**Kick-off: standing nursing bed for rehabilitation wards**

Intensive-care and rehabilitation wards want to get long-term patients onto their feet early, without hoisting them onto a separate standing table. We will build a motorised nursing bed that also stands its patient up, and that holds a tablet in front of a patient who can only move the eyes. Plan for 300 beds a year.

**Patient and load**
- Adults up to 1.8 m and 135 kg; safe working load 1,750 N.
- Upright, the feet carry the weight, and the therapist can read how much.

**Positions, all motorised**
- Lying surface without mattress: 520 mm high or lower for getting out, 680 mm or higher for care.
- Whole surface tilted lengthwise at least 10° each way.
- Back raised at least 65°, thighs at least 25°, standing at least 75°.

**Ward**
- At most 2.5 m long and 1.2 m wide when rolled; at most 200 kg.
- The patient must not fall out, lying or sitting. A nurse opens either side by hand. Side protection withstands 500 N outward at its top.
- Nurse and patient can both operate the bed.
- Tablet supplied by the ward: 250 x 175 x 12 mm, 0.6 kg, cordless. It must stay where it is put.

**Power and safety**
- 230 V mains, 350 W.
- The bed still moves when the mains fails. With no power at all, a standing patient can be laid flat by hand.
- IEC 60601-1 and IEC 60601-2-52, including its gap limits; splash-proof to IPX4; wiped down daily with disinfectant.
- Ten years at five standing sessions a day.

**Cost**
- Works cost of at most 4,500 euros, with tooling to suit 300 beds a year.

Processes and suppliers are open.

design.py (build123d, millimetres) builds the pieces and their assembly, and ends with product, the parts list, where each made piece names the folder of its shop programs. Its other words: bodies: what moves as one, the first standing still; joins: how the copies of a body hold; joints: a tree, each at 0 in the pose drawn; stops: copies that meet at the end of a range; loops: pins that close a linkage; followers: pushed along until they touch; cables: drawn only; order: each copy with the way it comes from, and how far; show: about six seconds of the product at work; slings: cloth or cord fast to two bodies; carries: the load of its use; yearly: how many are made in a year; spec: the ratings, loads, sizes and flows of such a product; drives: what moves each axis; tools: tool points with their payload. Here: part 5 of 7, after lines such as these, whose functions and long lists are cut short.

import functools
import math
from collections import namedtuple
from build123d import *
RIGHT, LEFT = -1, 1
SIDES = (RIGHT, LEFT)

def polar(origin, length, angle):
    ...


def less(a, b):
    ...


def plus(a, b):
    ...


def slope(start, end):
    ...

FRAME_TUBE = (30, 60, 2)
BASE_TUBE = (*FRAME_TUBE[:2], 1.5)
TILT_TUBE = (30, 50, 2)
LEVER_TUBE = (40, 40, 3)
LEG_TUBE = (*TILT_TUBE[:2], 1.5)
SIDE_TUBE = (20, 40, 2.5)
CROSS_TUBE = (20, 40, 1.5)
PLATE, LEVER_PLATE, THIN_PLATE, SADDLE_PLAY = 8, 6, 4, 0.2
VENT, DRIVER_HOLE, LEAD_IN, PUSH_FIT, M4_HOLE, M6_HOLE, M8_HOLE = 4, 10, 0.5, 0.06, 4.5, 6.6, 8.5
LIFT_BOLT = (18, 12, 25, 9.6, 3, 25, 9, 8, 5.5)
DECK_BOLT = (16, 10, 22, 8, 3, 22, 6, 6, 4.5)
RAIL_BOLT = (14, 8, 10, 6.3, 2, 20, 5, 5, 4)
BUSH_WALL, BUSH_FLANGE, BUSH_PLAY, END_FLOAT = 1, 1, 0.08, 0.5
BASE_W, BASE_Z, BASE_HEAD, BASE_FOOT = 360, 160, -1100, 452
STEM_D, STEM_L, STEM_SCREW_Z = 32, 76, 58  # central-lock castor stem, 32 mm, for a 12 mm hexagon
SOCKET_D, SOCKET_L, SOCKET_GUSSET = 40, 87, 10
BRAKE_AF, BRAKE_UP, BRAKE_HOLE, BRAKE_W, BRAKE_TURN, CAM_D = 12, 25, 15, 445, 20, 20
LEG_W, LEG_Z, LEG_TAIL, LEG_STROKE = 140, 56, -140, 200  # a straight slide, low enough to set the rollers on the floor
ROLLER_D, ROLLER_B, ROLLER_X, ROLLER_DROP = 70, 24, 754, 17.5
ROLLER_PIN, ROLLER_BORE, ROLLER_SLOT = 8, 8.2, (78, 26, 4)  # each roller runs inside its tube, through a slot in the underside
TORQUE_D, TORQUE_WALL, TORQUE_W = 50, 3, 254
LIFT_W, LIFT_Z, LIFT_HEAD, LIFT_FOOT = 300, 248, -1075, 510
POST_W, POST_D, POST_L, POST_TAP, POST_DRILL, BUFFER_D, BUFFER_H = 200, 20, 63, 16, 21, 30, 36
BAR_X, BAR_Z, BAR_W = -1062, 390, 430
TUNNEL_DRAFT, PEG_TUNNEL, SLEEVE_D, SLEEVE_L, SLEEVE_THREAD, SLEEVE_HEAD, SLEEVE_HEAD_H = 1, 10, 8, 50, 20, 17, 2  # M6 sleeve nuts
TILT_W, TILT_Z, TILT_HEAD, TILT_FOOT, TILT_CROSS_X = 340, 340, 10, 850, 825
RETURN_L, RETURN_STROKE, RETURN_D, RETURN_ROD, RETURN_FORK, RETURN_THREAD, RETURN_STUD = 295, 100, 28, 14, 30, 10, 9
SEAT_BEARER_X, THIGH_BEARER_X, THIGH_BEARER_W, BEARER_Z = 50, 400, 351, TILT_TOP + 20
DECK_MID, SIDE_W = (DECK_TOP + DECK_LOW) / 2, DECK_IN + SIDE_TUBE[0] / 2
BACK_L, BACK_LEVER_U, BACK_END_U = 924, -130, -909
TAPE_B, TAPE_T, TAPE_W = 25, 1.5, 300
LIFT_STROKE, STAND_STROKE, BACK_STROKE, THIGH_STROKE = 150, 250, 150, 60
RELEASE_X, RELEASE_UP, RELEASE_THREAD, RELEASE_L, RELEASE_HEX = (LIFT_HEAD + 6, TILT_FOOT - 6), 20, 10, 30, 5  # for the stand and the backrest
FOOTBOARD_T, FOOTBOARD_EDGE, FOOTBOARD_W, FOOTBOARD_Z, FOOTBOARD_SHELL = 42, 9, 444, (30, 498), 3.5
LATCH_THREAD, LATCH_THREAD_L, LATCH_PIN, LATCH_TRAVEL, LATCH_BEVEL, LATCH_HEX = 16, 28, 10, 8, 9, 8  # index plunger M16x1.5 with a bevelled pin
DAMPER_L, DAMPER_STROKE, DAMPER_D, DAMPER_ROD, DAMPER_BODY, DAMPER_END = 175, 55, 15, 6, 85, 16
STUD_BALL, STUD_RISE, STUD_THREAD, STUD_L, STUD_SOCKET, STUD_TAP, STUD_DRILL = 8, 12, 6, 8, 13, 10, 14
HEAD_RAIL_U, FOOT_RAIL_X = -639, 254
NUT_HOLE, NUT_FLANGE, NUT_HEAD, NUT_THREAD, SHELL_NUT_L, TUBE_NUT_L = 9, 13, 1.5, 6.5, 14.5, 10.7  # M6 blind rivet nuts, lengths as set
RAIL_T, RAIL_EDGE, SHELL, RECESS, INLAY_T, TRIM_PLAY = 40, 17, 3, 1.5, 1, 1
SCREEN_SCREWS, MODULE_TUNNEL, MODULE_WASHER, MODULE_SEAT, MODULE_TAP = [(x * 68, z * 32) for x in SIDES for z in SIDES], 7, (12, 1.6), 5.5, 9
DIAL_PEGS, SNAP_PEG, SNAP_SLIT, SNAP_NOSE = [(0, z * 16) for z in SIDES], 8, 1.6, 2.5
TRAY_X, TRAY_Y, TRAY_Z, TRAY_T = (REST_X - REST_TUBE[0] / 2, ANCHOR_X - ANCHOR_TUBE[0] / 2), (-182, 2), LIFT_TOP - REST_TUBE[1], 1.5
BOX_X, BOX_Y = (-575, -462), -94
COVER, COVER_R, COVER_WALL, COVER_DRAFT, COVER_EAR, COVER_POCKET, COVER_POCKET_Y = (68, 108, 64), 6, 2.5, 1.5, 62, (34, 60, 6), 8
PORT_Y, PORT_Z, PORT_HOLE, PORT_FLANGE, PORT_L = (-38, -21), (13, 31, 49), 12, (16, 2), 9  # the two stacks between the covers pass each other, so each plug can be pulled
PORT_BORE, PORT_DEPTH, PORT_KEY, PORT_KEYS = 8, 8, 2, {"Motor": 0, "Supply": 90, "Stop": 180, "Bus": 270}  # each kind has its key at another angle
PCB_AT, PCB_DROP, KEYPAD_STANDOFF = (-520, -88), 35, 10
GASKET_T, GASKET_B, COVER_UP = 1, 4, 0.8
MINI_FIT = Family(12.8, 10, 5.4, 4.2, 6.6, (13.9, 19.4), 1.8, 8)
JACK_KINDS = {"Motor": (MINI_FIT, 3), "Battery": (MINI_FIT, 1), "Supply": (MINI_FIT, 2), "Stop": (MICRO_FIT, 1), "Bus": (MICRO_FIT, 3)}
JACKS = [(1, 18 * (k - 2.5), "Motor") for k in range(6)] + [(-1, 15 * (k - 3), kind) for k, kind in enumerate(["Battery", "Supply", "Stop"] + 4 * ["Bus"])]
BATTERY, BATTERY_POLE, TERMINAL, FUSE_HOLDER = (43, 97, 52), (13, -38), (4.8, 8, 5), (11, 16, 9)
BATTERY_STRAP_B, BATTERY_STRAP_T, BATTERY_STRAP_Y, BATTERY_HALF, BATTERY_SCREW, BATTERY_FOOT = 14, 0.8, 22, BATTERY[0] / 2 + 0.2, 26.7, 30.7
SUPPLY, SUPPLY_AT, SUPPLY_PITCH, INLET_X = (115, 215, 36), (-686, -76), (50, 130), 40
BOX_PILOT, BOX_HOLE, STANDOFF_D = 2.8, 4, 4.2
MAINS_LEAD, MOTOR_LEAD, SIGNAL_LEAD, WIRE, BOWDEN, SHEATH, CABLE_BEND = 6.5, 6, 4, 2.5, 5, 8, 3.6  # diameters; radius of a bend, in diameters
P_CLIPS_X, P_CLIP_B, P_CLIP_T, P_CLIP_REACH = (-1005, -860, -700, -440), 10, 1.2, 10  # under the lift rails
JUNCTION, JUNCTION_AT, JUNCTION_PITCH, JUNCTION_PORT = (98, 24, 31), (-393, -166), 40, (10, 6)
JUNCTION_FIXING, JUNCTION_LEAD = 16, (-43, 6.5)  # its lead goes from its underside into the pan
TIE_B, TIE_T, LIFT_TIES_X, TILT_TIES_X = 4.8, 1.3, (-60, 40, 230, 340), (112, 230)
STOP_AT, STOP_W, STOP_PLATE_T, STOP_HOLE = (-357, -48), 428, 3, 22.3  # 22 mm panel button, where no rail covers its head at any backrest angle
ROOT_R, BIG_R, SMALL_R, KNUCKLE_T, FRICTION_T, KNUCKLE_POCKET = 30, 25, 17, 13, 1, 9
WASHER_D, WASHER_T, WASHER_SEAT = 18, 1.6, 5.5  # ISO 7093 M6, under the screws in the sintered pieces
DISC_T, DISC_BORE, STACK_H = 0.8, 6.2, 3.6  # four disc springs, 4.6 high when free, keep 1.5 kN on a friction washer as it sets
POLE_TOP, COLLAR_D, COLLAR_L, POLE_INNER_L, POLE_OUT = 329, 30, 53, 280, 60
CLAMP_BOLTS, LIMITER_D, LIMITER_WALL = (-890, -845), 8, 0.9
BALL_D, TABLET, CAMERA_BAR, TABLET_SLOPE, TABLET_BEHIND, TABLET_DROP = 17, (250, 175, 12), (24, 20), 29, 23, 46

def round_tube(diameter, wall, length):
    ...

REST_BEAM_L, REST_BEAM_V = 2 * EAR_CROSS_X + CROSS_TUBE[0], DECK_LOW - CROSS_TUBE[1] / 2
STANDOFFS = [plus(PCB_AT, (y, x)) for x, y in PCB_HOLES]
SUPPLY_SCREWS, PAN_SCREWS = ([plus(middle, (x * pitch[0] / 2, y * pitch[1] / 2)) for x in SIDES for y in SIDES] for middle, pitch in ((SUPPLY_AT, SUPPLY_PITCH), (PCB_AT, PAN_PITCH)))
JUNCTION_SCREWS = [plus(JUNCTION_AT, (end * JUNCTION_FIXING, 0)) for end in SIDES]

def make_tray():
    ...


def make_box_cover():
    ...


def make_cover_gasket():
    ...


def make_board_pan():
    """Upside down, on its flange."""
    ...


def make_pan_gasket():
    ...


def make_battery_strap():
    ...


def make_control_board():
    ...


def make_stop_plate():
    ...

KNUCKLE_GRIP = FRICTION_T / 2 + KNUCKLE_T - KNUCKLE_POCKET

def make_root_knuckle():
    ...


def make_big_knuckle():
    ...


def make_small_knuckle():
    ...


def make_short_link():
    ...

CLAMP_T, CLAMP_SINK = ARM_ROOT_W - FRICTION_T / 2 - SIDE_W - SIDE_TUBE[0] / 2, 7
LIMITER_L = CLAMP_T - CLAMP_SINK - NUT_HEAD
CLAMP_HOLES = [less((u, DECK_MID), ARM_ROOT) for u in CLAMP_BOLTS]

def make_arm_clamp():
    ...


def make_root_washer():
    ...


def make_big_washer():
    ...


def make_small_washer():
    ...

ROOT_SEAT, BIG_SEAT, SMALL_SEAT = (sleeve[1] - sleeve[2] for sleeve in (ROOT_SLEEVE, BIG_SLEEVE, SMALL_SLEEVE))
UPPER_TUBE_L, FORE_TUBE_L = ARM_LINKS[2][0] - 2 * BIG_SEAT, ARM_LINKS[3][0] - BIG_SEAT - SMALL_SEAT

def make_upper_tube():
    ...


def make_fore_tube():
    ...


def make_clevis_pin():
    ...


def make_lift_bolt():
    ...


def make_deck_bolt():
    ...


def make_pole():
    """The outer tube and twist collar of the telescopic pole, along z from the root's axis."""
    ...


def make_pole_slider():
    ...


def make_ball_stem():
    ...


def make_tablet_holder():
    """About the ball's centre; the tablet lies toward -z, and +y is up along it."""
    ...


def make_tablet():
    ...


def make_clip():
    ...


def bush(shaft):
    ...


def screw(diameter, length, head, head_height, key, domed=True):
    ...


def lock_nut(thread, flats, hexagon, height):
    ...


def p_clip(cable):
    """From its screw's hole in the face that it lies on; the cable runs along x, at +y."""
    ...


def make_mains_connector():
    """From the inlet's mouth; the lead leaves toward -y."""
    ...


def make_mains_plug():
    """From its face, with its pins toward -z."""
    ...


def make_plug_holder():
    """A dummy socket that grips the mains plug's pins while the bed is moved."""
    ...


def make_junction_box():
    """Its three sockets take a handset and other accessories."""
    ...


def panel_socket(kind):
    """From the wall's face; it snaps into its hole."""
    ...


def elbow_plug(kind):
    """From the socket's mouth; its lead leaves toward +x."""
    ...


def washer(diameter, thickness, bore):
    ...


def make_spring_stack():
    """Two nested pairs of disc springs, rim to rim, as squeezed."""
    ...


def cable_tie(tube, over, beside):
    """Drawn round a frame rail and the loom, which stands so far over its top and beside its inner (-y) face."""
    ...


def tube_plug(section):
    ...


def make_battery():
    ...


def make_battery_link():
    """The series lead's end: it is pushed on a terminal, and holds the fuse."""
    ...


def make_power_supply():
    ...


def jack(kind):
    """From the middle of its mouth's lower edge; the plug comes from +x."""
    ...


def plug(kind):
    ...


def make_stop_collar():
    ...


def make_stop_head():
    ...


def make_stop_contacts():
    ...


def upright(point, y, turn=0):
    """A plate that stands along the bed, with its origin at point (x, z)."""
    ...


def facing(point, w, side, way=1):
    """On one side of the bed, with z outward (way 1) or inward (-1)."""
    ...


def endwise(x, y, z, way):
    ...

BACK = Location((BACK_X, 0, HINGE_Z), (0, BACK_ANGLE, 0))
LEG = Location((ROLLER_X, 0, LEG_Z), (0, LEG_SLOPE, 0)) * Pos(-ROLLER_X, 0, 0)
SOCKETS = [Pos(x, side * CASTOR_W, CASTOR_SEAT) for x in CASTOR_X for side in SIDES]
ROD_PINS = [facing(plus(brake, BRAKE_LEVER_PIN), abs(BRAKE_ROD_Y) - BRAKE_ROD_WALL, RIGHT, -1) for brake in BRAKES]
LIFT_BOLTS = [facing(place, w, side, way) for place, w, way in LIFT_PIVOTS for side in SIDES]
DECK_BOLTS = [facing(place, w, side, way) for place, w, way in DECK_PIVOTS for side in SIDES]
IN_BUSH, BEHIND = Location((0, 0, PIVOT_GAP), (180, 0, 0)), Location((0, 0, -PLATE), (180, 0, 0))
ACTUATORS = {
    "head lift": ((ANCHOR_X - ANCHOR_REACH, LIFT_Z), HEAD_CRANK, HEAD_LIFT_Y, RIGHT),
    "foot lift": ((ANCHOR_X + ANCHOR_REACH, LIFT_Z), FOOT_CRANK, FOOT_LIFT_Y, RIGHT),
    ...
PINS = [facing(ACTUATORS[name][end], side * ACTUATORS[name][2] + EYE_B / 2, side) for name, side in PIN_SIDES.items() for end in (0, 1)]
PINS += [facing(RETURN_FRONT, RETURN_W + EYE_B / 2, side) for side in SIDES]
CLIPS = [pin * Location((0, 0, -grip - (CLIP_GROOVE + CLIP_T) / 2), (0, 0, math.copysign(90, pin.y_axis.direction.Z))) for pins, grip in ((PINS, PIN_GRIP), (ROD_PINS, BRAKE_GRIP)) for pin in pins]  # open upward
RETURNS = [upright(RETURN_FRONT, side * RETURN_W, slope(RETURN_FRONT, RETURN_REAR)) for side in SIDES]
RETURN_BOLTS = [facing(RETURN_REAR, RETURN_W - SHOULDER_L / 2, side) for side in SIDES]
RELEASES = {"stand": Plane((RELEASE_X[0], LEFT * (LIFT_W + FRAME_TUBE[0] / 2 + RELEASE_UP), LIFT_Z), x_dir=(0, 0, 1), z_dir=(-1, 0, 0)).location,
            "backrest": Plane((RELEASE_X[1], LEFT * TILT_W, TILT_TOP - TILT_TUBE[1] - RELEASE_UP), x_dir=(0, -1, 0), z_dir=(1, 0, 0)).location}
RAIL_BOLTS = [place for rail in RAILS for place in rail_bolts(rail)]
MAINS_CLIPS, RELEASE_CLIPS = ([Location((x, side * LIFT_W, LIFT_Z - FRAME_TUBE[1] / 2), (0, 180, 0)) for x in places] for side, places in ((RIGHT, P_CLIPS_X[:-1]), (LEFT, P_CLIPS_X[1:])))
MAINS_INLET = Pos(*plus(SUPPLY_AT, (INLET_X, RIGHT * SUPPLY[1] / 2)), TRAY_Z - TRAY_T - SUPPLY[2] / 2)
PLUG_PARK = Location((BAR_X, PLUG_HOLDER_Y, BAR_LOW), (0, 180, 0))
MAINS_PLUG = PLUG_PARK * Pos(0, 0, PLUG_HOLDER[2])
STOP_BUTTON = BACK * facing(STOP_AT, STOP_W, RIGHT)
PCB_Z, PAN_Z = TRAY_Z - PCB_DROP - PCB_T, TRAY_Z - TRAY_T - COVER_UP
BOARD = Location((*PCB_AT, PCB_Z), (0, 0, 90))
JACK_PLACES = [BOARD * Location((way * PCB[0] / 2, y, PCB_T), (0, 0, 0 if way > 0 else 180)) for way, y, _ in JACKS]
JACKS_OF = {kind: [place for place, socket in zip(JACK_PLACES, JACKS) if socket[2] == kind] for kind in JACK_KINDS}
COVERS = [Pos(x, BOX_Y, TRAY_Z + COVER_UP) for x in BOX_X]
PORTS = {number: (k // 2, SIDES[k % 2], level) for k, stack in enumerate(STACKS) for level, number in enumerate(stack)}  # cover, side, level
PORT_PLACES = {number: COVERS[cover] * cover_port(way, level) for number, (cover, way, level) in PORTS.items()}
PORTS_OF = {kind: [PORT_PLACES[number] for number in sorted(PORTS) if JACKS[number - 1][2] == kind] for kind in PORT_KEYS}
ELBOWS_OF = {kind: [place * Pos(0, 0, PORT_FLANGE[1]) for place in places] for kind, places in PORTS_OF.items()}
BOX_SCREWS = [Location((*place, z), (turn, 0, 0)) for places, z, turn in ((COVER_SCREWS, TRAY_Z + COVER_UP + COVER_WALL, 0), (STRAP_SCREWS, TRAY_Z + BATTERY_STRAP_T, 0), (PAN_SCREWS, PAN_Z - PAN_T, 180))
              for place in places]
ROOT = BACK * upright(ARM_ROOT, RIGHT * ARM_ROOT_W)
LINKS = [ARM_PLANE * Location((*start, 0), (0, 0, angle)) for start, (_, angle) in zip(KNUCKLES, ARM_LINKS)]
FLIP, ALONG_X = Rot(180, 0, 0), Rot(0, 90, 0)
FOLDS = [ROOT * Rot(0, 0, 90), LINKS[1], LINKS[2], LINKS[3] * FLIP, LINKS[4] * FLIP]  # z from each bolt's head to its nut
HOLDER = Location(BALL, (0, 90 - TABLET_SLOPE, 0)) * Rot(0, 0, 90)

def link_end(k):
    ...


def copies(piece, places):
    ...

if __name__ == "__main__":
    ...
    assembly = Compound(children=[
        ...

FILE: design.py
        *copies(make_clevis_pin(), PINS),  # Clevis pin
        *copies(make_clip(), CLIPS),  # Clip
        *copies(make_lift_bolt(), LIFT_BOLTS),  # Lift bolt
        *copies(bush(LIFT_BOLT[0]), [place * IN_BUSH for place in LIFT_BOLTS]),  # Lift bush
        *copies(lock_nut(12, 18, 10.8, 14.4), [place * BEHIND for place in LIFT_BOLTS[6:]]),  # Lift nut
        *copies(make_deck_bolt(), DECK_BOLTS),  # Deck bolt
        *copies(bush(DECK_BOLT[0]), [place * IN_BUSH for place in DECK_BOLTS]),  # Deck bush
        *copies(lock_nut(10, 16, 8.4, 11.4), [place * BEHIND for place in DECK_BOLTS[:8]]),  # Deck nut
        *copies(screw(6, 12, 10.5, 3.3, 4), [place * endwise(SOCKET_D / 2, 0, STEM_SCREW_Z, 1) for place in SOCKETS]),  # Stem screw
        *copies(tube_plug(BASE_TUBE), [endwise(x, s * BASE_W, BASE_Z, way) for x, way in ((BASE_HEAD, -1), (BASE_FOOT, 1)) for s in SIDES]),  # Base plug
        *copies(tube_plug(FRAME_TUBE), [endwise(x, s * LIFT_W, LIFT_Z, way) for x, way in ((LIFT_HEAD, -1), (LIFT_FOOT, 1)) for s in SIDES]),  # Frame plug
        *copies(tube_plug(LEVER_TUBE), [facing((THIGH_BEARER_X, BEARER_Z), THIGH_BEARER_W, s) for s in SIDES]),  # Bearer plug
        *copies(tube_plug(CROSS_TUBE), [BACK * endwise(HEAD_RAIL_U + way * REST_BEAM_L / 2, s * POST_W, REST_BEAM_V, way) for way in (-1, 1) for s in SIDES]),  # Beam plug
        *copies(tube_plug(TILT_TUBE), [endwise(x, s * TILT_W, TILT_Z, way) for x, way in ((TILT_HEAD, -1), (TILT_FOOT, 1)) for s in SIDES]),  # Tilt plug
        *copies(tube_plug(LEG_TUBE), [facing((BAR_X, BAR_Z), BAR_W, s) * Rot(0, 0, 90) for s in SIDES] + [LEG * Location((LEG_TAIL, s * LEG_W, 0), (0, -90, 0)) for s in SIDES]),  # Bar plug
        *copies(tube_plug(SIDE_TUBE), [BACK * endwise(-BACK_L, s * SIDE_W, DECK_MID, -1) for s in SIDES]),  # Side plug

        Pos(0, 0, TRAY_Z) * make_tray(),  # Tray-1
        *copies(make_box_cover(), COVERS),  # Box cover
        *copies(make_cover_gasket(), [Pos(x, BOX_Y, TRAY_Z + GASKET_T / 2) for x in BOX_X]),  # Cover gasket
        *copies(panel_socket("Motor"), PORTS_OF["Motor"]),  # Motor socket
        *copies(elbow_plug("Motor"), ELBOWS_OF["Motor"]),  # Motor lead plug
        *copies(panel_socket("Supply"), PORTS_OF["Supply"]),  # Supply socket
        *copies(elbow_plug("Supply"), ELBOWS_OF["Supply"]),  # Supply lead plug
        *copies(panel_socket("Stop"), PORTS_OF["Stop"]),  # Stop socket
        *copies(elbow_plug("Stop"), ELBOWS_OF["Stop"]),  # Stop lead plug
        *copies(panel_socket("Bus"), PORTS_OF["Bus"]),  # Bus socket
        *copies(elbow_plug("Bus"), ELBOWS_OF["Bus"]),  # Bus lead plug
        *copies(make_battery(), [Pos(x, BOX_Y, TRAY_Z) for x in BOX_X]),  # Battery
        *copies(make_battery_strap(), [Pos(x, BOX_Y + BATTERY_STRAP_Y, TRAY_Z) for x in BOX_X]),  # Battery strap
        Pos(*plus((BOX_X[0], BOX_Y), BATTERY_POLE), TRAY_Z + BATTERY[2]) * make_battery_link(),  # Battery link-1
        *copies(screw(3.5, 9.5, 6.7, 2.9, 2), BOX_SCREWS),  # Box screw
        Pos(*PCB_AT, PAN_Z) * FLIP * make_board_pan(),  # Board pan-1
        Pos(*PCB_AT, TRAY_Z - TRAY_T - GASKET_T / 2) * make_pan_gasket(),  # Pan gasket-1
        *copies(washer(STANDOFF_D, PCB_DROP, 3), [Pos(*place, TRAY_Z - PCB_DROP) for place in STANDOFFS]),  # Standoff
        BOARD * make_control_board(),  # Control board-1
        *copies(screw(3, 6, 5.6, 2.4, 2), [Pos(*place, PCB_Z) * FLIP for place in STANDOFFS]),  # Control board screw
        *copies(jack("Motor"), JACKS_OF["Motor"]),  # Motor jack
        *copies(plug("Motor"), JACKS_OF["Motor"]),  # Motor plug
        *copies(jack("Battery"), JACKS_OF["Battery"]),  # Battery jack
        *copies(plug("Battery"), JACKS_OF["Battery"]),  # Battery plug
        *copies(jack("Supply"), JACKS_OF["Supply"]),  # Supply jack
        *copies(plug("Supply"), JACKS_OF["Supply"]),  # Supply plug
        *copies(jack("Stop"), JACKS_OF["Stop"]),  # Stop jack
        *copies(plug("Stop"), JACKS_OF["Stop"]),  # Stop plug
        *copies(jack("Bus"), JACKS_OF["Bus"]),  # Bus jack
        *copies(plug("Bus"), JACKS_OF["Bus"]),  # Bus plug
        Pos(*SUPPLY_AT, TRAY_Z - TRAY_T) * make_power_supply(),  # Power supply-1
        *copies(screw(4, 8, 8, 3.1, 2.5), [Pos(*place, TRAY_Z) for place in SUPPLY_SCREWS]),  # Supply screw
        Pos(*JUNCTION_AT, TRAY_Z) * make_junction_box(),  # Junction box-1
        *copies(screw(4, 8, 8, 3.1, 2.5), [Pos(*place, TRAY_Z - TRAY_T) * FLIP for place in JUNCTION_SCREWS]),  # Junction screw
        MAINS_INLET * make_mains_connector(),  # Mains connector-1
        MAINS_PLUG * make_mains_plug(),  # Mains plug-1
        PLUG_PARK * make_plug_holder(),  # Plug holder-1
        *copies(p_clip(MAINS_LEAD), MAINS_CLIPS),  # Mains clip
        *copies(p_clip(BOWDEN), RELEASE_CLIPS),  # Release clip
        *copies(screw(3.5, 9.5, 6.7, 2.9, 2), [place * Pos(0, 0, 2 * P_CLIP_T) for place in (*MAINS_CLIPS, *RELEASE_CLIPS, PLUG_PARK)]),  # Clip screw
        *copies(cable_tie(FRAME_TUBE, 14, 7), [Location((x, s * LIFT_W, LIFT_Z), (0, 0, 90 - 90 * s)) for s in SIDES for x in LIFT_TIES_X]),  # Lift cable tie
        *copies(cable_tie(TILT_TUBE, 0, 7), [Location((x, s * TILT_W, TILT_Z), (0, 0, 90 - 90 * s)) for s in SIDES for x in TILT_TIES_X]),  # Tilt cable tie
        BACK * upright(STOP_AT, RIGHT * (STOP_W - STOP_PLATE_T / 2)) * make_stop_plate(),  # Stop plate-1
        STOP_BUTTON * make_stop_collar(),  # Stop collar-1
        STOP_BUTTON * make_stop_head(),  # Stop head-1
        STOP_BUTTON * make_stop_contacts(),  # Stop contacts-1

        ROOT * make_arm_clamp(),  # Arm clamp-1
        *copies(screw(6, 20, 10, 6, 5, False), [ROOT * Pos(*place, -FRICTION_T / 2 - CLAMP_SINK) for place in CLAMP_HOLES]),  # Clamp screw
        *copies(round_tube(LIMITER_D + PUSH_FIT, LIMITER_WALL, LIMITER_L), [ROOT * Pos(*place, -FRICTION_T / 2 - CLAMP_SINK - LIMITER_L / 2) for place in CLAMP_HOLES]),  # Clamp sleeve
        ROOT * Rot(0, 0, 90) * make_root_knuckle(),  # Root knuckle-1
        LINKS[0] * ALONG_X * make_pole(),  # Pole-1
        link_end(0) * Pos(SMALL_SEAT + POLE_INNER_L / 2, 0, 0) * ALONG_X * make_pole_slider(),  # Pole slider-1
        *copies(make_small_knuckle(), [link_end(0), link_end(3)]),  # Small knuckle
        LINKS[1] * make_short_link(),  # Short link-1
        *copies(make_big_knuckle(), [LINKS[2], link_end(2), LINKS[3] * FLIP]),  # Big knuckle
        LINKS[2] * Pos(BIG_SEAT + UPPER_TUBE_L / 2, 0, 0) * ALONG_X * make_upper_tube(),  # Upper tube-1
        LINKS[3] * Pos(BIG_SEAT + FORE_TUBE_L / 2, 0, 0) * ALONG_X * make_fore_tube(),  # Fore tube-1
        FOLDS[0] * make_root_washer(),  # Root washer-1
        *copies(make_big_washer(), FOLDS[2:4]),  # Big washer
        *copies(make_small_washer(), [FOLDS[k] for k in (1, 4)]),  # Small washer
        *copies(washer(WASHER_D, WASHER_T, 6.4), [place * Pos(0, 0, -WASHER_SEAT - WASHER_T) for place in FOLDS[:3]]),  # Large washer
        *copies(make_spring_stack(), [place * FLIP * Pos(0, 0, WASHER_SEAT + WASHER_T) for place in FOLDS[:3]]),  # Spring stack
        *copies(screw(6, 25, 10.5, 3.3, 4), [place * FLIP * Pos(0, 0, WASHER_SEAT + WASHER_T + STACK_H) for place in FOLDS[:3]]),  # Fold screw
        *copies(screw(6, 16, 10, 6, 5, False), [place * FLIP * Pos(0, 0, KNUCKLE_GRIP) for place in FOLDS[3:]]),  # Knuckle screw
        *copies(lock_nut(6, 10, 5.2, 7), [place * Pos(0, 0, KNUCKLE_GRIP) for place in (FOLDS[0], link_end(0), *FOLDS[2:])]),  # Arm nut
        LINKS[4] * make_ball_stem(),  # Ball stem-1
        HOLDER * make_tablet_holder(),  # Tablet holder-1
        HOLDER * Pos(0, -TABLET_DROP, -TABLET_BEHIND) * make_tablet(),  # Tablet-1
    ])


# ---- Product

WHITE, CREAM, GREEN, BLACK, GREY = "#dcdde0 paint", "#e8e5d4 plastic", "#56a012 plastic", "black plastic", "#9a9c94 plastic"
CREAM_PAINT = CREAM.replace("plastic", "paint")


def made(material, finish, *names):
    return {name: {"folder": name.lower().replace(" ", "_"), "material": material, "finish": finish} for name in names}


def bought(what, material, finish, grams, *threads):
    return {"bought": what, "material": material, "finish": finish, "grams": grams, **({"threads": list(threads)} if threads else {})}


def thread(male, diameter, pitch, start, end):
    return {"male": male, "d": diameter, "pitch": pitch, "from": list(start), "to": list(end)}


def rivet_nut_entry(kind, length, grams):
    return bought(f"steel flat-head M6 rivet nut {kind}, as set", "zinc steel", "zinc steel", grams, thread(False, 6, 1, (0, 0, NUT_THREAD - length), (0, 0, -length)))


def bush_entry(bolt):
    return bought(f"flanged plain bush {bolt[0]} x {bolt[0] + 2 * BUSH_WALL} x {PLATE + BUSH_FLANGE}, plastic", "filled pa6 with solid lubricant", "dark grey plastic", 1)


def actuator_entries(name, newtons, speed, stroke, extra=""):
    what = f"electric linear actuator 24 V 4 A, {newtons} N push, 4000 N pull, {speed} mm/s, stroke {stroke}, self-locking, with end switches and position potentiometer{extra}"
    return {name: bought(what, "pa6 case, steel motor and screw", GREY, round(1200 + 1.44 * stroke)), name + " rod": bought(what, "stainless steel", "chrome", round(300 + 1.76 * stroke))}


CASTOR = "twin-wheel hospital castor 125, central-lock stem 32, 150 kg"
PLUNGER = "index plunger M16x1.5, bevelled non-turning pin 10, travel 8, no rest position"
QUICK_RELEASE, PULL_HANDLE = ", cable-pulled quick release with a lowering brake", "panel-mount Bowden pull handle M10, travel 20, self-returning"
DIAL, HMI = "pendulum angle indicator 56 mm, with two snap pegs", "7 inch touch screen module 5 V 3 W, RS-485, sealed, with four M4 inserts"
GAS_SPRING = f"gas spring {RETURN_ROD}/{RETURN_D}, stroke {RETURN_STROKE}, length {RETURN_L}, 1500 N rising to 2050, fork for a 10 mm pin and M10 stud"
DAMPER = f"hydraulic damper {DAMPER_ROD}/{DAMPER_D}, stroke {DAMPER_STROKE}, length {DAMPER_L}, 240 N at 15 mm/s pushed in and free drawn out, ball sockets"
STOP = "emergency stop button 22 mm, 40 mm head, twist release, 2 NC, with guard collar"
POLE, HOLDER_UNIT = "twist-lock telescopic tube 22/18", "tablet clip with sprung jaws and 17 mm friction ball head"
ROLLER = f"polyurethane roller {ROLLER_D} x {ROLLER_B}, bore {ROLLER_PIN}, 100 kg"
PIECES = {
    **made("mild steel S235", WHITE, "Base rail", "Base cross", "Castor socket", "Socket gusset", "Link lug", "Foot lug", "Guide hanger", "Leg guide", "Guide tie", "Leg nose",
           "Leg cross", "Leg end", "Arm boss", "Lift link", "Rest cross", "Head hanger", "Foot hanger", "Upright", "Stand rear lug", "Rest post", "Bar plate", "Head bar",
           "Peg socket", "Gusset", "Stand boss", "Thigh rear lug", "Back rear lug", "Seat cheek", "Stay lug", "Calf stay", "Thigh side", "Deck cross",
           "Seat cross", "Knee cross", "Side cap", "Thigh lug", "Boss prop", "Return boss", "Cord hook",
           "Rest beam", "Hinge lug", "Calf cheek", "Link ear", "Latch ear", "Link saddle", "Latch saddle", "Tray", "Stop plate", "Stay boss", "Heel block", "Toe pad", "Release tab"),
    **made("structural steel S355", WHITE, "Leg tube", "Leg toe", "Eye lug", "Torque tube", "Lift rail", "Lift arm", "Lift crank", "Anchor cross", "Anchor lug", "Stand cross", "Tilt rail right",
           "Tilt rail left", "Tilt cross", "Seat bearer", "Thigh bearer", "Back side", "Lever cross", "Thigh cross", "Calf end", "Calf beam", "Back lever", "Thigh lever", "Stand front lug",
           "Back ear", "Cheek ear", "Thigh ear", "Calf cross", "Bracket mount", "Bracket foot", "Foot bracket"),
    **made("mild steel S235", CREAM_PAINT, "Rail ear", "Damper boss"),
    **made("structural steel S355", CREAM_PAINT, "Rail plate"),
    **made("ABS", CREAM, "Head rail cover", "Foot rail cover"),
    **made("structural steel S355", "#b9bbc0 paint", "Swing arm", "Swing tie"),
    **made("steel C45", "zinc steel", "Brake shaft", "Foot shaft", "Long rod", "Short rod"),
    **made("structural steel S355", "zinc steel", "Brake lever", "Brake rod", "Return link", "Return socket"),
    **made("alloy steel 42CrMo4", "zinc steel", "Clevis pin", "Brake pin", "Lift bolt", "Deck bolt", "Rail bolt"),
    **made("galvanised steel DX51D", "zinc steel", "Battery strap"),
    **made("stainless steel 304", "stainless steel", "Upper tube", "Fore tube"),
    **made("aluminium 6061-T6", "aluminium", "Headboard peg", "Tread bar", "Tread plug", "Guide link", "Head stiffener", "Foot stiffener", "Keypad plate", "Keypad nut plate"),
    **made("PP", CREAM, "Head rail right", "Head rail left", "Foot rail right", "Foot rail left", "Headboard", "Footboard"),
    **made("plywood", "black paint", "Back board", "Seat board", "Thigh board", "Calf board"),
    **made("PP", GREEN, "Head inlay", "Foot inlay"),
    **made("ABS V0", GREY, "Box cover", "Board pan"),
    **made("PA12", BLACK, "Arm clamp", "Short link"),
    **made("PA6-GF30", BLACK, "Root knuckle", "Small knuckle", "Big knuckle"),
    **made("PP", "#45464a plastic", "Tread pad"),
    **made("rubber NBR", "black rubber", "Root washer", "Big washer", "Small washer"),
    **made("rubber EPDM", "black rubber", "Cover gasket", "Screen gasket", "Keypad gasket", "Pan gasket"),
    **made("foam", "#e8e5d4 rubber", "End gasket"),
    **made("fabric", "black fabric", "Under strap", "Over strap", "Strap patch"),
    **made("foam", "#b3b7b6 rubber", "Back core", "Seat core", "Thigh core", "Calf core"),
    **made("fabric", "#b3b7b6 fabric", "Back cover", "Seat cover", "Calf cover"),
    **made("FR4", "green", "Control board"),
    **actuator_entries("Lift actuator", 8000, 3.5, LIFT_STROKE),
    **actuator_entries("Stand actuator", 8000, 3.5, STAND_STROKE, QUICK_RELEASE),
    **actuator_entries("Back actuator", 6000, 5, BACK_STROKE, QUICK_RELEASE),
    **actuator_entries("Thigh actuator", 6000, 5, THIGH_STROKE),
    **actuator_entries("Leg actuator", 6000, 5, LEG_STROKE),
    "Castor stem": bought(CASTOR, "zinc steel", "zinc steel", 380, thread(False, 6, 1, (STEM_D / 2, 0, STEM_SCREW_Z), (0, 0, STEM_SCREW_Z))),
    "Castor cam": bought(CASTOR, "zinc steel", "zinc steel", 20),
    "Castor hood": bought(CASTOR, "pa6", "#e0dab4 plastic", 270),
    "Castor wheels": bought(CASTOR, "pa6", CREAM, 260),
    "Castor tyre": bought(CASTOR, "polyurethane", BLACK, 70),
    "Brake pedal": bought("castor brake pedal for 12 mm hexagon", "pa6", "red plastic", 60),
    "Spring pin": bought("slotted spring pin ISO 8752 4 x 20, heavy duty", "spring steel", "blackened steel", 1.3),
    "Roller": bought(ROLLER, "pa6", CREAM, 65),
    "Roller tyre": bought(ROLLER, "polyurethane", BLACK, 25),
    "Roller pin": bought("grooved pin ISO 8740 8 x 30", "zinc steel", "zinc steel", 12),

    "Leg glide": bought("telescope glide for tube 50 x 30 in tube 60 x 40, with two snap buttons", "acetal", BLACK, 22),
    "Socket cap": bought("soft ribbed tube end plug for tube dia. 40", "TPE", CREAM, 7),
    "Stiffener plug": bought("soft ribbed tube end plug for tube dia. 30", "TPE", CREAM, 4),
    "Return spring": bought(GAS_SPRING, "steel", "black paint", 260, thread(True, RETURN_THREAD, 1.5, (RETURN_L, 0, 0), (RETURN_L + RETURN_STUD, 0, 0))),
    "Return spring rod": bought(GAS_SPRING, "steel", "chrome", 330),
    "Rail damper": bought(DAMPER, "steel", "black paint", 55),
    "Rail damper rod": bought(DAMPER, "steel", "chrome", 22),
    "Ball stud": bought(f"ball stud {STUD_BALL} mm, M6", "zinc steel", "zinc steel", 6, thread(True, STUD_THREAD, 1, (0, 0, 0), (0, 0, -STUD_L))),
    "Base plug": bought("tube end plug for tube 60 x 30 x 1.5", "pe", BLACK, 11),
    "Frame plug": bought("tube end plug for tube 60 x 30 x 2", "pe", BLACK, 11),
    "Bearer plug": bought("tube end plug for tube 40 x 40 x 3", "pe", BLACK, 9),
    "Beam plug": bought("tube end plug for tube 40 x 20 x 1.5", "pe", BLACK, 5),
    "Tilt plug": bought("tube end plug for tube 50 x 30 x 2", "pe", BLACK, 9),
    "Bar plug": bought("tube end plug for tube 50 x 30 x 1.5", "pe", BLACK, 9),
    "Side plug": bought("tube end plug for tube 40 x 20 x 2.5", "pe", BLACK, 5),
    "Back buffer": bought("rubber buffer 30 x 36, M8 stud", "rubber", "black rubber", 45, thread(True, 8, 1.25, (0, 0, 0), (0, 0, -13))),
    "Calf buffer": bought("rubber buffer 20 x 50, M6 stud", "rubber", "#d9962a rubber", 25, thread(True, 6, 1, (0, 0, 0), (0, 0, -14))),
    "Lift bush": bush_entry(LIFT_BOLT),
    "Deck bush": bush_entry(DECK_BOLT),
    "Rail bush": bush_entry(RAIL_BOLT),
    "Rivet nut": rivet_nut_entry("for walls of 4 to 6.5 mm", SHELL_NUT_L, 5),
    "Screw cap": bought("soft ribbed cover cap for a hole of 14", "TPE", CREAM, 0.5),
    "Pad stud": bought(f"weld-on split snap stud for a hole of {SNAP_PEG} in a wall of {FOOTBOARD_SHELL}", "PP", BLACK, 0.4),
    "Sleeve nut": bought(f"sleeve nut M6 x {SLEEVE_L}, flat head {SLEEVE_HEAD}, hexagon socket 4", "zinc steel", "zinc steel", 16, thread(False, 6, 1, (0, 0, -SLEEVE_L), (0, 0, SLEEVE_THREAD - SLEEVE_L))),
    "Mains clip": bought(f"nylon P-clip {MAINS_LEAD} mm", "pa66", "natural white nylon", 0.7),
    "Release clip": bought(f"nylon P-clip {BOWDEN} mm", "pa66", "natural white nylon", 0.6),
    "Mains connector": bought("locking IEC 60320 C17 connector, moulded on the mains lead", "PVC", BLACK, 30),
    "Mains plug": bought("mains plug CEE 7/17, moulded on 3 m of lead 2 x 1 mm2", "PVC", BLACK, 45),
    "Plug holder": bought("screw-on parking holder for a two-pin plug", "pa66", BLACK, 9),
    "Junction box": bought("RS-485 junction box with three accessory sockets and a piggyback lead", "ABS", GREY, 55,
                           *[thread(False, 4, 0.7, (end * JUNCTION_FIXING, 0, 0), (end * JUNCTION_FIXING, 0, MODULE_TAP)) for end in SIDES]),
    "Tube nut": rivet_nut_entry("for walls of 0.5 to 3 mm", TUBE_NUT_L, 4.3),
    **{name: bought(f"rubber grommet, hole 10, wall {wall}, bore 5", "rubber", "black rubber", 0.7) for name, wall in (("Rail grommet", SHELL), ("Footboard grommet", FOOTBOARD_SHELL))},
    "Thumb screw": bought("knurled thumb screw M6 x 16", "zinc steel", BLACK, 28, thread(True, 6, 1, (0, 0, 0), (0, 0, -16))),
    "Latch body": bought(PLUNGER, "zinc steel", "zinc steel", 38, thread(True, LATCH_THREAD, 1.5, (0, 0, 0), (0, 0, -LATCH_THREAD_L))),
    "Latch pin": bought(PLUNGER, "hardened steel pin with a pa6 knob", BLACK, 38),
    "Force mat": bought("film force-sensor mat 500 x 300 with a margin to trim, 200 kg, 5 V, RS-485", "PET", BLACK, 190),
    "Mattress tape": bought(f"webbing band {TAPE_B} wide with a hook-and-loop closure", "fabric", "black fabric", 2),
    "Release body": bought(PULL_HANDLE, "zinc steel", "zinc steel", 22, thread(True, RELEASE_THREAD, 1.5, (0, 0, 0), (0, 0, -RELEASE_L))),
    "Release handle": bought(PULL_HANDLE, "steel stem with a pa6 grip", "red plastic", 20),
    "Spring stack": bought("stack of four disc springs DIN 2093 18 x 6.2 x 0.8, free height 4.6, 1.5 kN at 3.6", "spring steel", "blackened steel", 5.6),
    **{f"{who} keypad {hand}": bought(f"sealed membrane keypad 5 V, {keys} keys with a wake contact, {hand} hand, self-adhesive", "PC", GREEN, 18) for who, keys in (("Nurse", 12), ("Patient", 8)) for hand in ("right", "left")},
    "Dial case": bought(DIAL, "ABS", "#cfd8d4 plastic", 9),
    "Dial pendulum": bought(DIAL, "ABS", "#d8d820 plastic", 4),
    "Dial lens": bought(DIAL, "PC", "clear", 3),
    "Screen case": bought(HMI, "ABS", BLACK, 190, *[thread(False, 4, 0.7, (*place, 0), (*place, MODULE_TAP)) for place in SCREEN_SCREWS]),
    "Screen glass": bought(HMI, "glass", "#9db9e6 plastic", 35),
    "Stop collar": bought(STOP, "pa6", "#d9b70f plastic", 26, thread(True, 22, 1.5, (0, 0, 0), (0, 0, -13))),
    "Stop head": bought(STOP, "pa6", "red plastic", 14),
    "Stop contacts": bought(STOP, "pa6", BLACK, 32, thread(False, 22, 1.5, (0, 0, -STOP_PLATE_T), (0, 0, -STOP_PLATE_T - 11))),
    "Battery": bought("sealed lead-acid battery 12 V 1.3 Ah", "ABS", BLACK, 580),
    "Battery link": bought("push-on series link for 4.8 mm battery tabs, with 10 A blade fuse", "pa6", BLACK, 12),
    "Power supply": bought("medical power supply 230 V to 27.6 V 350 W, class II, sealed, with fuse, switch and IEC C18 inlet", "PC V0", GREY, 1050,
                           *[thread(False, 4, 0.7, (*less(place, SUPPLY_AT), 0), (*less(place, SUPPLY_AT), -9)) for place in SUPPLY_SCREWS]),
    **dict.fromkeys(("Lift cable tie", "Tilt cable tie"), bought("nylon tie 300 x 4.8, 220 N, as drawn tight round tube and loom", "pa66", "natural white nylon", 2)),
    **{f"{kind} {name}": bought(f"{'Mini-Fit Jr 9 A' if family == MINI_FIT else 'Micro-Fit 5 A'} {what} 2 x {columns}", "pa6", BLACK, grams)
       for kind, (family, columns) in JACK_KINDS.items() for name, what, grams in (("jack", "right-angle header", 2), ("plug", "keyed overmoulded plug", 3))},
    **{f"{kind} {name}": bought(f"sealed keyed {what}, {2 * JACK_KINDS[kind][1]} poles of {9 if JACK_KINDS[kind][0] == MINI_FIT else 5} A", "pa6", BLACK, grams)
       for kind in PORT_KEYS for name, what, grams in (("socket", f"snap-in panel socket for a hole of {PORT_HOLE}, with flat lead", 4), ("lead plug", "overmoulded right-angle plug", 6))},
    "Clamp sleeve": bought("knurled steel compression limiter for M6, 8 x 8.5", "zinc steel", "zinc steel", 1.3),
    **dict.fromkeys(("Large washer", "Rod washer"), bought("large or penny washer ISO7093 M6, 18 x 1.6, zinc steel", "zinc steel", "zinc steel", 2.8)),
    "Module washer": bought("thick washer DIN7349 M4, 4.3 x 12 x 1.6, zinc steel", "zinc steel", "zinc steel", 1.2),
    "Pole": bought(POLE, "aluminium", "#4c4740 paint", 95),
    "Pole slider": bought(POLE, "aluminium", "#6b655c paint", 45),
    "Ball stem": bought(HOLDER_UNIT, "pa6", BLACK, 20),
    "Tablet holder": bought(HOLDER_UNIT, "ABS", BLACK, 90),
    "Tablet": bought("cordless 10 inch tablet with eye tracker and built-in battery, Bluetooth", "aluminium and glass", "#2c3336 plastic", 600),
    **{name: {"bought": what} for name, what in {
        "Clip": "DIN6799 8", "Lift nut": "ISO7040 M12", "Deck nut": "ISO7040 M10", "Arm nut": "ISO7040 M6", "Latch nut": "ISO4035 M16x1.5", "Stem screw": "ISO7380 M6x12", "Rail screw": "ISO7380 M6x20",
        "Peg screw": "ISO7380 M6x30", "Tread screw": "ISO7380 M8x20", "Release nut": "ISO4035 M10", "Bracket screw": "ISO7380 M8x16", "Stop screw": "ISO4762 M6x8", "Knuckle screw": "ISO4762 M6x16", "Fold screw": "ISO7380 M6x25",
        "Clamp screw": "ISO4762 M6x20", "Board screw": "TAPPING 4.8x16", "Board bolt": "ISO7380 M5x12", "Box screw": "TAPPING 3.5x9.5", "Control board screw": "ISO7045 M3x6", "Supply screw": "ISO7045 M4x8",
        "Standoff": f"STANDOFF M3x{PCB_DROP}", "Rod screw": "ISO7380 M6x12", "Screen screw": "ISO7045 M4x35", "Junction screw": "ISO7045 M4x8", "Clip screw": "TAPPING 3.5x9.5",
        "Rail cover screw": "ISO7380 M4x8", "Keypad screw": "ISO10642 M3x35", "Keypad standoff": "STANDOFF M3x10"}.items()},
}

# ---- Assembly: each step also enters its copies in their body, and their joins in the list

BODIES, JOINS = {"base": []}, []
PAIR = ((1, RIGHT), (2, LEFT))
HEADWARD, FOOTWARD, ABOVE, BELOW, ACROSS_BED = (-1, 0, 0), (1, 0, 0), (0, 0, 1), (0, 0, -1), (0, LEFT, 0)


def outside(side):
    return 0, side, 0


def axis(place, way=1):
    return [round(way * part, 6) for part in place.z_axis.direction]


def point(place):
    return [round(part, 4) for part in place.position]


def on_middle(place, y=0):
    return [place[0], y, place[1]]


def of(name, *numbers):
    return [f"{name}-{number}" for number in numbers]


def put(body, copy, way, travel=100, join=None, onto=()):
    BODIES.setdefault(body, []).append(copy)
    JOINS.extend([copy, other, join] for other in onto)
    return {"put": [copy], "from": list(way), "travel": travel}


def weld(body, copy, way, *onto, travel=100):
    return put(body, copy, way, travel, "weld", onto)


def press(body, copy, way, into, travel=40, join="press"):
    return put(body, copy, way, travel, join, [into])


def glue(body, copy, way, onto, travel=30):
    return put(body, copy, way, travel, "glue", [onto])


def tied(body, copy, onto):
    return {"put": put(body, copy, ABOVE, join="tie", onto=[onto])["put"], "in_place": "tied"}


def unit(way, travel, *parts):
    """A bought unit goes in as one; a part is (body, copy)."""
    for body, copy in parts:
        BODIES.setdefault(body, []).append(copy)
    return {"put": [copy for _, copy in parts], "from": list(way), "travel": travel}


def group(name, steps, way, travel=300):
    return [{"group": name, "steps": steps}, {"put": ["@" + name], "from": list(way), "travel": travel}]


PIVOT_PLACES = {"Lift": LIFT_BOLTS, "Deck": DECK_BOLTS, "Rail": RAIL_BOLTS + RETURN_BOLTS}


def bushed(body, kind, number, plate_copy):
    return press(body, f"{kind} bush-{number}", axis(PIVOT_PLACES[kind][number - 1], -1), plate_copy, 15)


def bolted(body, kind, number, nut=None, travel=40):
    place = PIVOT_PLACES[kind][number - 1]
    return [put(body, f"{kind} bolt-{number}", axis(place), travel)] + [put(body, f"{kind} nut-{nut}", axis(place, -1), 20) for _ in range(bool(nut))]


def pinned(body, number):
    """The clips are numbered through the clevis pins and then the brake pins."""
    pin, clip_way = f"Clevis pin-{number}" if number <= len(PINS) else f"Brake pin-{number - len(PINS)}", [-round(part, 6) for part in CLIPS[number - 1].x_axis.direction]
    return [put(body, pin, axis((PINS + ROD_PINS)[number - 1]), 40), press(body, f"Clip-{number}", clip_way, pin, 20, "snap")]


ACTUATOR_COPIES = {"head lift": ("Lift actuator", 1), "foot lift": ("Lift actuator", 2), "stand": ("Stand actuator", 1),
                   "backrest": ("Back actuator", 1), "thigh": ("Thigh actuator", 1), "leg": ("Leg actuator", 1)}


def case_and_rod(name):
    piece, number = ACTUATOR_COPIES[name]
    return [f"{piece}-{number}", f"{piece} rod-{number}"]


def hang(name, up):
    """An actuator's fork goes over its rear lug from above (1) or below (-1), and is pinned."""
    across, rise = polar((0, 0), 1, slope(*ACTUATORS[name][:2]) + 90)
    way = [round(math.copysign(1, rise) * up * part, 6) for part in (across, 0, rise)]
    return [unit(way, 60, *zip((name + " actuator", name + " rod"), case_and_rod(name))), *pinned(name + " actuator", 2 * list(ACTUATORS).index(name) + 1)]


def couple(name):
    return pinned(name + " rod", 2 * list(ACTUATORS).index(name) + 2)


def round_a_corner(steps, then):
    """The first of these steps comes in two moves."""
    first, *others = steps
    return [{"put": first["put"], "path": [[part * first["travel"] for part in first["from"]], list(then)]}, *others]


BRAKE_BODIES = ("brake", "foot brake")
LEG_OUT, LEG_IN = axis(LEG * ALONG_X), axis(LEG * ALONG_X, -1)


def base_steps():
    b = "base"
    steps = [put(b, "Base rail-1", ABOVE), *[weld(b, cross, ACROSS_BED, "Base rail-1") for cross in of("Base cross", 1, 2)], weld(b, "Base rail-2", ACROSS_BED, *of("Base cross", 1, 2))]
    for k, side in PAIR:
        steps += [*[weld(b, socket, outside(side), f"Base rail-{k}") for socket in of("Castor socket", k, k + 2)], weld(b, f"Link lug-{k}", BELOW, "Base cross-1"),
                  *[weld(b, gusset, outside(side), f"Base rail-{k}", f"Castor socket-{n}") for n in (k, k + 2) for gusset in of("Socket gusset", 2 * n - 1, 2 * n)],
                  weld(b, f"Foot lug-{k}", ABOVE, "Base cross-2"), weld(b, f"Guide hanger-{k}", BELOW, "Base cross-2"), weld(b, f"Leg guide-{k}", BELOW, f"Guide hanger-{k}")]
    steps += [weld(b, "Guide tie-1", BELOW, *of("Leg guide", 1, 2)), weld(b, "Eye lug-1", FOOTWARD, "Guide tie-1")]
    for k, _ in PAIR:
        steps.append(bushed(b, "Lift", 8 + k, f"Foot lug-{k}"))
        for number, way, along in ((k, HEADWARD, LEG_IN), (k + 2, FOOTWARD, LEG_OUT)):
            steps += [press(b, f"Base plug-{number}", way, f"Base rail-{k}"), press(b, f"Leg glide-{number}", along, f"Leg guide-{k}", join="snap")]
    for k in (1, 2, 3, 4):
        wheels = [(f"wheel {k}", copy) for copy in [f"Castor wheels-{k}", *of("Castor tyre", 2 * k - 1, 2 * k)]]
        steps += [unit(BELOW, 100, (b, f"Castor stem-{k}"), (f"castor {k}", f"Castor hood-{k}"), *wheels, (BRAKE_BODIES[k > 2], f"Castor cam-{k}")),
                  put(b, f"Stem screw-{k}", FOOTWARD, 20), press(b, f"Socket cap-{k}", ABOVE, f"Castor socket-{k}")]
    return steps + brake_steps()


def brake_steps():
    """Each lever is held in the open beside the right rail while its shaft goes through."""
    steps = []
    for k, (body, shaft) in enumerate(zip(BRAKE_BODIES, ("Brake shaft-1", "Foot shaft-1")), 1):
        steps += [put(body, f"Brake lever-{k}", ABOVE), put(body, shaft, ACROSS_BED, 2 * BRAKE_W), *[press(body, pin, ABOVE, shaft, 20) for pin in of("Spring pin", 2 * k + 1, 2 * k + 2)]]
    return steps + [step for k, side in PAIR for step in (press("brake", f"Brake pedal-{k}", outside(side), "Brake shaft-1"), press("foot brake", f"Spring pin-{k}", ABOVE, "Foot shaft-1", 20))]


def brake_rod_steps():
    """The rod passes a bolt of the foot lift, and so is pinned on after it."""
    b = "brake rod"
    return [put(b, "Brake rod-1", BELOW, 40), *pinned(b, len(PINS) + 1), *pinned(b, len(PINS) + 2)]


def release_steps(b, name):
    k, place = list(RELEASES).index(name) + 1, RELEASES[name]
    return [unit(axis(place), 40, (b, f"Release body-{k}"), (name + " release", f"Release handle-{k}")), put(b, f"Release nut-{k}", axis(place, -1), 40)]


def leg_steps():
    b = "leg"
    steps = [put(b, "Leg tube-1", ABOVE), weld(b, "Leg cross-1", ACROSS_BED, "Leg tube-1"), weld(b, "Leg tube-2", ACROSS_BED, "Leg cross-1"),
             *[weld(b, f"Leg toe-{k}", LEG_OUT, f"Leg tube-{k}", "Leg cross-1") for k, _ in PAIR], weld(b, "Leg cross-2", ABOVE, *of("Leg toe", 1, 2)),
             *[weld(b, f"Leg nose-{k}", LEG_OUT, f"Leg toe-{k}") for k, _ in PAIR], weld(b, "Leg end-1", ABOVE, *of("Leg toe", 1, 2)), weld(b, "Eye lug-2", HEADWARD, "Leg cross-1")]
    for k, side in PAIR:
        steps += [unit(BELOW, 80, (f"roller {k}", f"Roller-{k}"), (f"roller {k}", f"Roller tyre-{k}")), press(b, f"Roller pin-{k}", outside(side), f"Leg toe-{k}"),
                  press(b, f"Bar plug-{2 + k}", LEG_IN, f"Leg tube-{k}")]
    return group(b, steps, LEG_OUT, 620) + hang(b, -1) + couple(b)


def arm_steps(b, number):
    steps = [put(b, f"Torque tube-{number}", ABOVE), weld(b, f"Lift crank-{number}", ACROSS_BED, f"Torque tube-{number}", travel=TORQUE_W)]
    for k, side in PAIR:
        arm = f"Lift arm-{2 * number - 2 + k}"
        steps += [weld(b, arm, outside(side), f"Torque tube-{number}"), weld(b, f"Arm boss-{2 * number - 2 + k}", outside(side), arm)]
    return group(b, steps, ABOVE)


def connector(number, name):
    """The copy of that name on one of the board's circuits."""
    kinds = [kind for _, _, kind in JACKS[:number]]
    return f"{kinds[-1]} {name}-{kinds.count(kinds[-1])}"


def electrics_steps(b):
    """The sockets' leads go down through the tray and are plugged into the board before its pan is shut."""
    circuits = range(1, len(JACKS) + 1)
    board = [put(b, "Control board-1", ABOVE), *[put(b, connector(n, "jack"), ABOVE, 20, "solder", ["Control board-1"]) for n in circuits]]
    steps = [*[press(b, copy, ABOVE, "Tray-1") for copy in of("Standoff", 1, 2, 3, 4, 5)], put(b, "Junction box-1", ABOVE), *[put(b, copy, BELOW, 20) for copy in of("Junction screw", 1, 2)]]
    for k in (1, 2):
        steps += [put(b, f"Battery-{k}", ABOVE), put(b, f"Battery strap-{k}", ABOVE), *[put(b, copy, ABOVE, 20) for copy in of("Box screw", 2 * k + 3, 2 * k + 4)]]
    steps.append(press(b, "Battery link-1", ABOVE, "Battery-1", 20))
    for k, cover in enumerate(of("Box cover", 1, 2)):
        sockets = [press(b, connector(n, "socket"), axis(PORT_PLACES[n]), cover, 15, "snap") for n in PORTS if PORTS[n][0] == k]
        steps += [*group(f"cover {k + 1}", [put(b, cover, ABOVE), *sockets, glue(b, f"Cover gasket-{k + 1}", BELOW, cover)], ABOVE, 100),
                  *[put(b, copy, ABOVE, 20) for copy in of("Box screw", 2 * k + 1, 2 * k + 2)]]
    steps += [*group("board", board, BELOW, 100), *[put(b, copy, BELOW, 20) for copy in of("Control board screw", 1, 2, 3, 4, 5)],
              *[press(b, connector(n, "plug"), axis(JACK_PLACES[n - 1] * ALONG_X), connector(n, "jack"), 20) for n in circuits],  # each plug also latches
              put(b, "Pan gasket-1", BELOW), put(b, "Board pan-1", BELOW), *[put(b, copy, BELOW, 20) for copy in of("Box screw", 9, 10, 11, 12)],
              put(b, "Power supply-1", BELOW), *[put(b, copy, ABOVE, 20) for copy in of("Supply screw", 1, 2, 3, 4)]]
    for n, place in PORT_PLACES.items():
        steps += round_a_corner([press(b, connector(n, "lead plug"), axis(place), connector(n, "socket"), PORT_DEPTH + LEAD_IN)], (0, PORTS[n][1] * COVER[1], 0))
    return steps


def lift_steps():
    b, crosses = "lift frame", ("Anchor cross-1", "Stand cross-1")
    frame = [put(b, "Lift rail-1", ABOVE), *[weld(b, cross, ACROSS_BED, "Lift rail-1") for cross in crosses], weld(b, "Lift rail-2", ACROSS_BED, *crosses),
             weld(b, "Stand rear lug-1", BELOW, "Stand cross-1"), weld(b, "Anchor lug-1", HEADWARD, "Anchor cross-1"), weld(b, "Anchor lug-2", FOOTWARD, "Anchor cross-1")]
    for k, side in PAIR:
        frame += [weld(b, f"{name}-{k}", way, f"Lift rail-{k}") for name, way in (("Head hanger", BELOW), ("Foot hanger", BELOW), ("Upright", outside(side)), ("Return boss", outside(side)), ("Bar plate", ABOVE))]
    frame += [weld(b, "Rest cross-1", ABOVE, *of("Head hanger", 1, 2)), *[weld(b, post, ABOVE, "Rest cross-1") for post in of("Rest post", 1, 2)], weld(b, "Tray-1", BELOW, "Rest cross-1", "Anchor cross-1"),
              weld(b, "Head bar-1", ABOVE, *of("Bar plate", 1, 2)), *[weld(b, socket, HEADWARD, "Head bar-1") for socket in of("Peg socket", 1, 2)],
              weld(b, "Cord hook-1", BELOW, "Head bar-1"), weld(b, "Release tab-1", outside(LEFT), "Lift rail-2")]
    for k, side in PAIR:
        frame += [*[bushed(b, "Lift", first + k, f"{name}-{k}") for first, name in ((0, "Head hanger"), (2, "Foot hanger"), (4, "Upright"))],
                  press(b, f"Frame plug-{k}", HEADWARD, f"Lift rail-{k}"), press(b, f"Frame plug-{2 + k}", FOOTWARD, f"Lift rail-{k}"),
                  press(b, f"Bar plug-{k}", outside(side), "Head bar-1"), put(b, f"Back buffer-{k}", ABOVE, 30)]
    steps = arm_steps("foot arm", 2)
    for k, side in PAIR:
        link = f"lift link {k}"
        steps += [*bolted("foot arm", "Lift", 8 + k, 2 + k),
                  *group(link, [put(link, f"Lift link-{k}", ABOVE), *[bushed(link, "Lift", first + k, f"Lift link-{k}") for first in (6, 10)]], outside(-side), 60),
                  *bolted("base", "Lift", 10 + k, 4 + k)]
    steps += arm_steps("head arm", 1)
    steps += [step for k, _ in PAIR for step in bolted("head arm", "Lift", 6 + k, k)] + group(b, frame + release_steps(b, "stand") + electrics_steps(b), ABOVE, 400)
    steps += [step for k, _ in PAIR for step in bolted("head arm", "Lift", k) + bolted("foot arm", "Lift", 2 + k)]
    return steps + hang("head lift", -1) + couple("head lift") + hang("foot lift", 1) + couple("foot lift")


def tilt_steps():
    b, rails, cheeks = "tilt frame", ("Tilt rail right-1", "Tilt rail left-1"), of("Seat cheek", 1, 2)
    frame = [put(b, rails[0], ABOVE), weld(b, "Tilt cross-1", ACROSS_BED, rails[0]), weld(b, rails[1], ACROSS_BED, "Tilt cross-1"),
             weld(b, "Seat bearer-1", ABOVE, *rails), weld(b, "Thigh bearer-1", ABOVE, *rails), weld(b, "Stand front lug-1", BELOW, "Seat bearer-1"),
             weld(b, "Thigh rear lug-1", BELOW, "Seat bearer-1"), weld(b, "Back rear lug-1", BELOW, "Thigh bearer-1"), weld(b, "Release tab-2", BELOW, rails[1]),
             *[weld(b, cheek, outside(side), "Seat bearer-1") for cheek, side in zip(cheeks, SIDES)], *[weld(b, cross, ABOVE, *cheeks) for cross in of("Seat cross", 1, 2)]]
    for (k, side), rail in zip(PAIR, rails):
        frame += [weld(b, f"Gusset-{k}", outside(side), rail), weld(b, f"Boss prop-{k}", ABOVE, rail), weld(b, f"Stand boss-{k}", outside(side), f"Gusset-{k}", f"Boss prop-{k}"),
                  weld(b, f"Stay lug-{k}", ABOVE, rail), weld(b, f"Eye lug-{2 + k}", BELOW, rail), *[weld(b, ear, outside(side), f"Seat cheek-{k}") for ear in of("Cheek ear", 2 * k - 1, 2 * k)],
                  *[weld(b, saddle, outside(side), rail) for saddle in (f"Latch saddle-{k}", *of("Link saddle", 2 * k - 1, 2 * k))]]
    for (k, side), rail in zip(PAIR, rails):
        frame += [press(b, f"Tilt plug-{k}", HEADWARD, rail), press(b, f"Tilt plug-{2 + k}", FOOTWARD, rail), press(b, f"Bearer plug-{k}", outside(side), "Thigh bearer-1", 20),
                  press(b, f"Tube nut-{k}", ABOVE, rail, 20, "crimp"), put(b, f"Calf buffer-{k}", ABOVE, 30), bushed(b, "Deck", 2 + k, f"Seat cheek-{k}")]
    return hang("stand", 1) + group(b, frame + release_steps(b, "backrest") + hang("backrest", -1) + hang("thigh", -1), ABOVE) + bolted(b, "Lift", 5) + bolted(b, "Lift", 6) + couple("stand")


def return_steps(k):
    """With the deck flat the spring is slack, so it goes in without being squeezed."""
    b, rod, along = f"return spring {k}", f"return rod {k}", axis(RETURNS[k - 1] * ALONG_X, -1)
    strut = [put(b, f"Return link-{k}", ABOVE), weld(b, f"Return socket-{k}", along, f"Return link-{k}"), unit(along, 20, (b, f"Return spring-{k}"), (rod, f"Return spring rod-{k}"))]
    return group(b, strut, BELOW, 30) + pinned(rod, len(PINS) - 2 + k) + bolted("lift frame", "Rail", len(RAIL_BOLTS) + k)


BACK_UP, BACK_DOWN, BACK_ALONG, BACK_AGAINST = axis(BACK), axis(BACK, -1), axis(BACK * ALONG_X), axis(BACK * ALONG_X, -1)
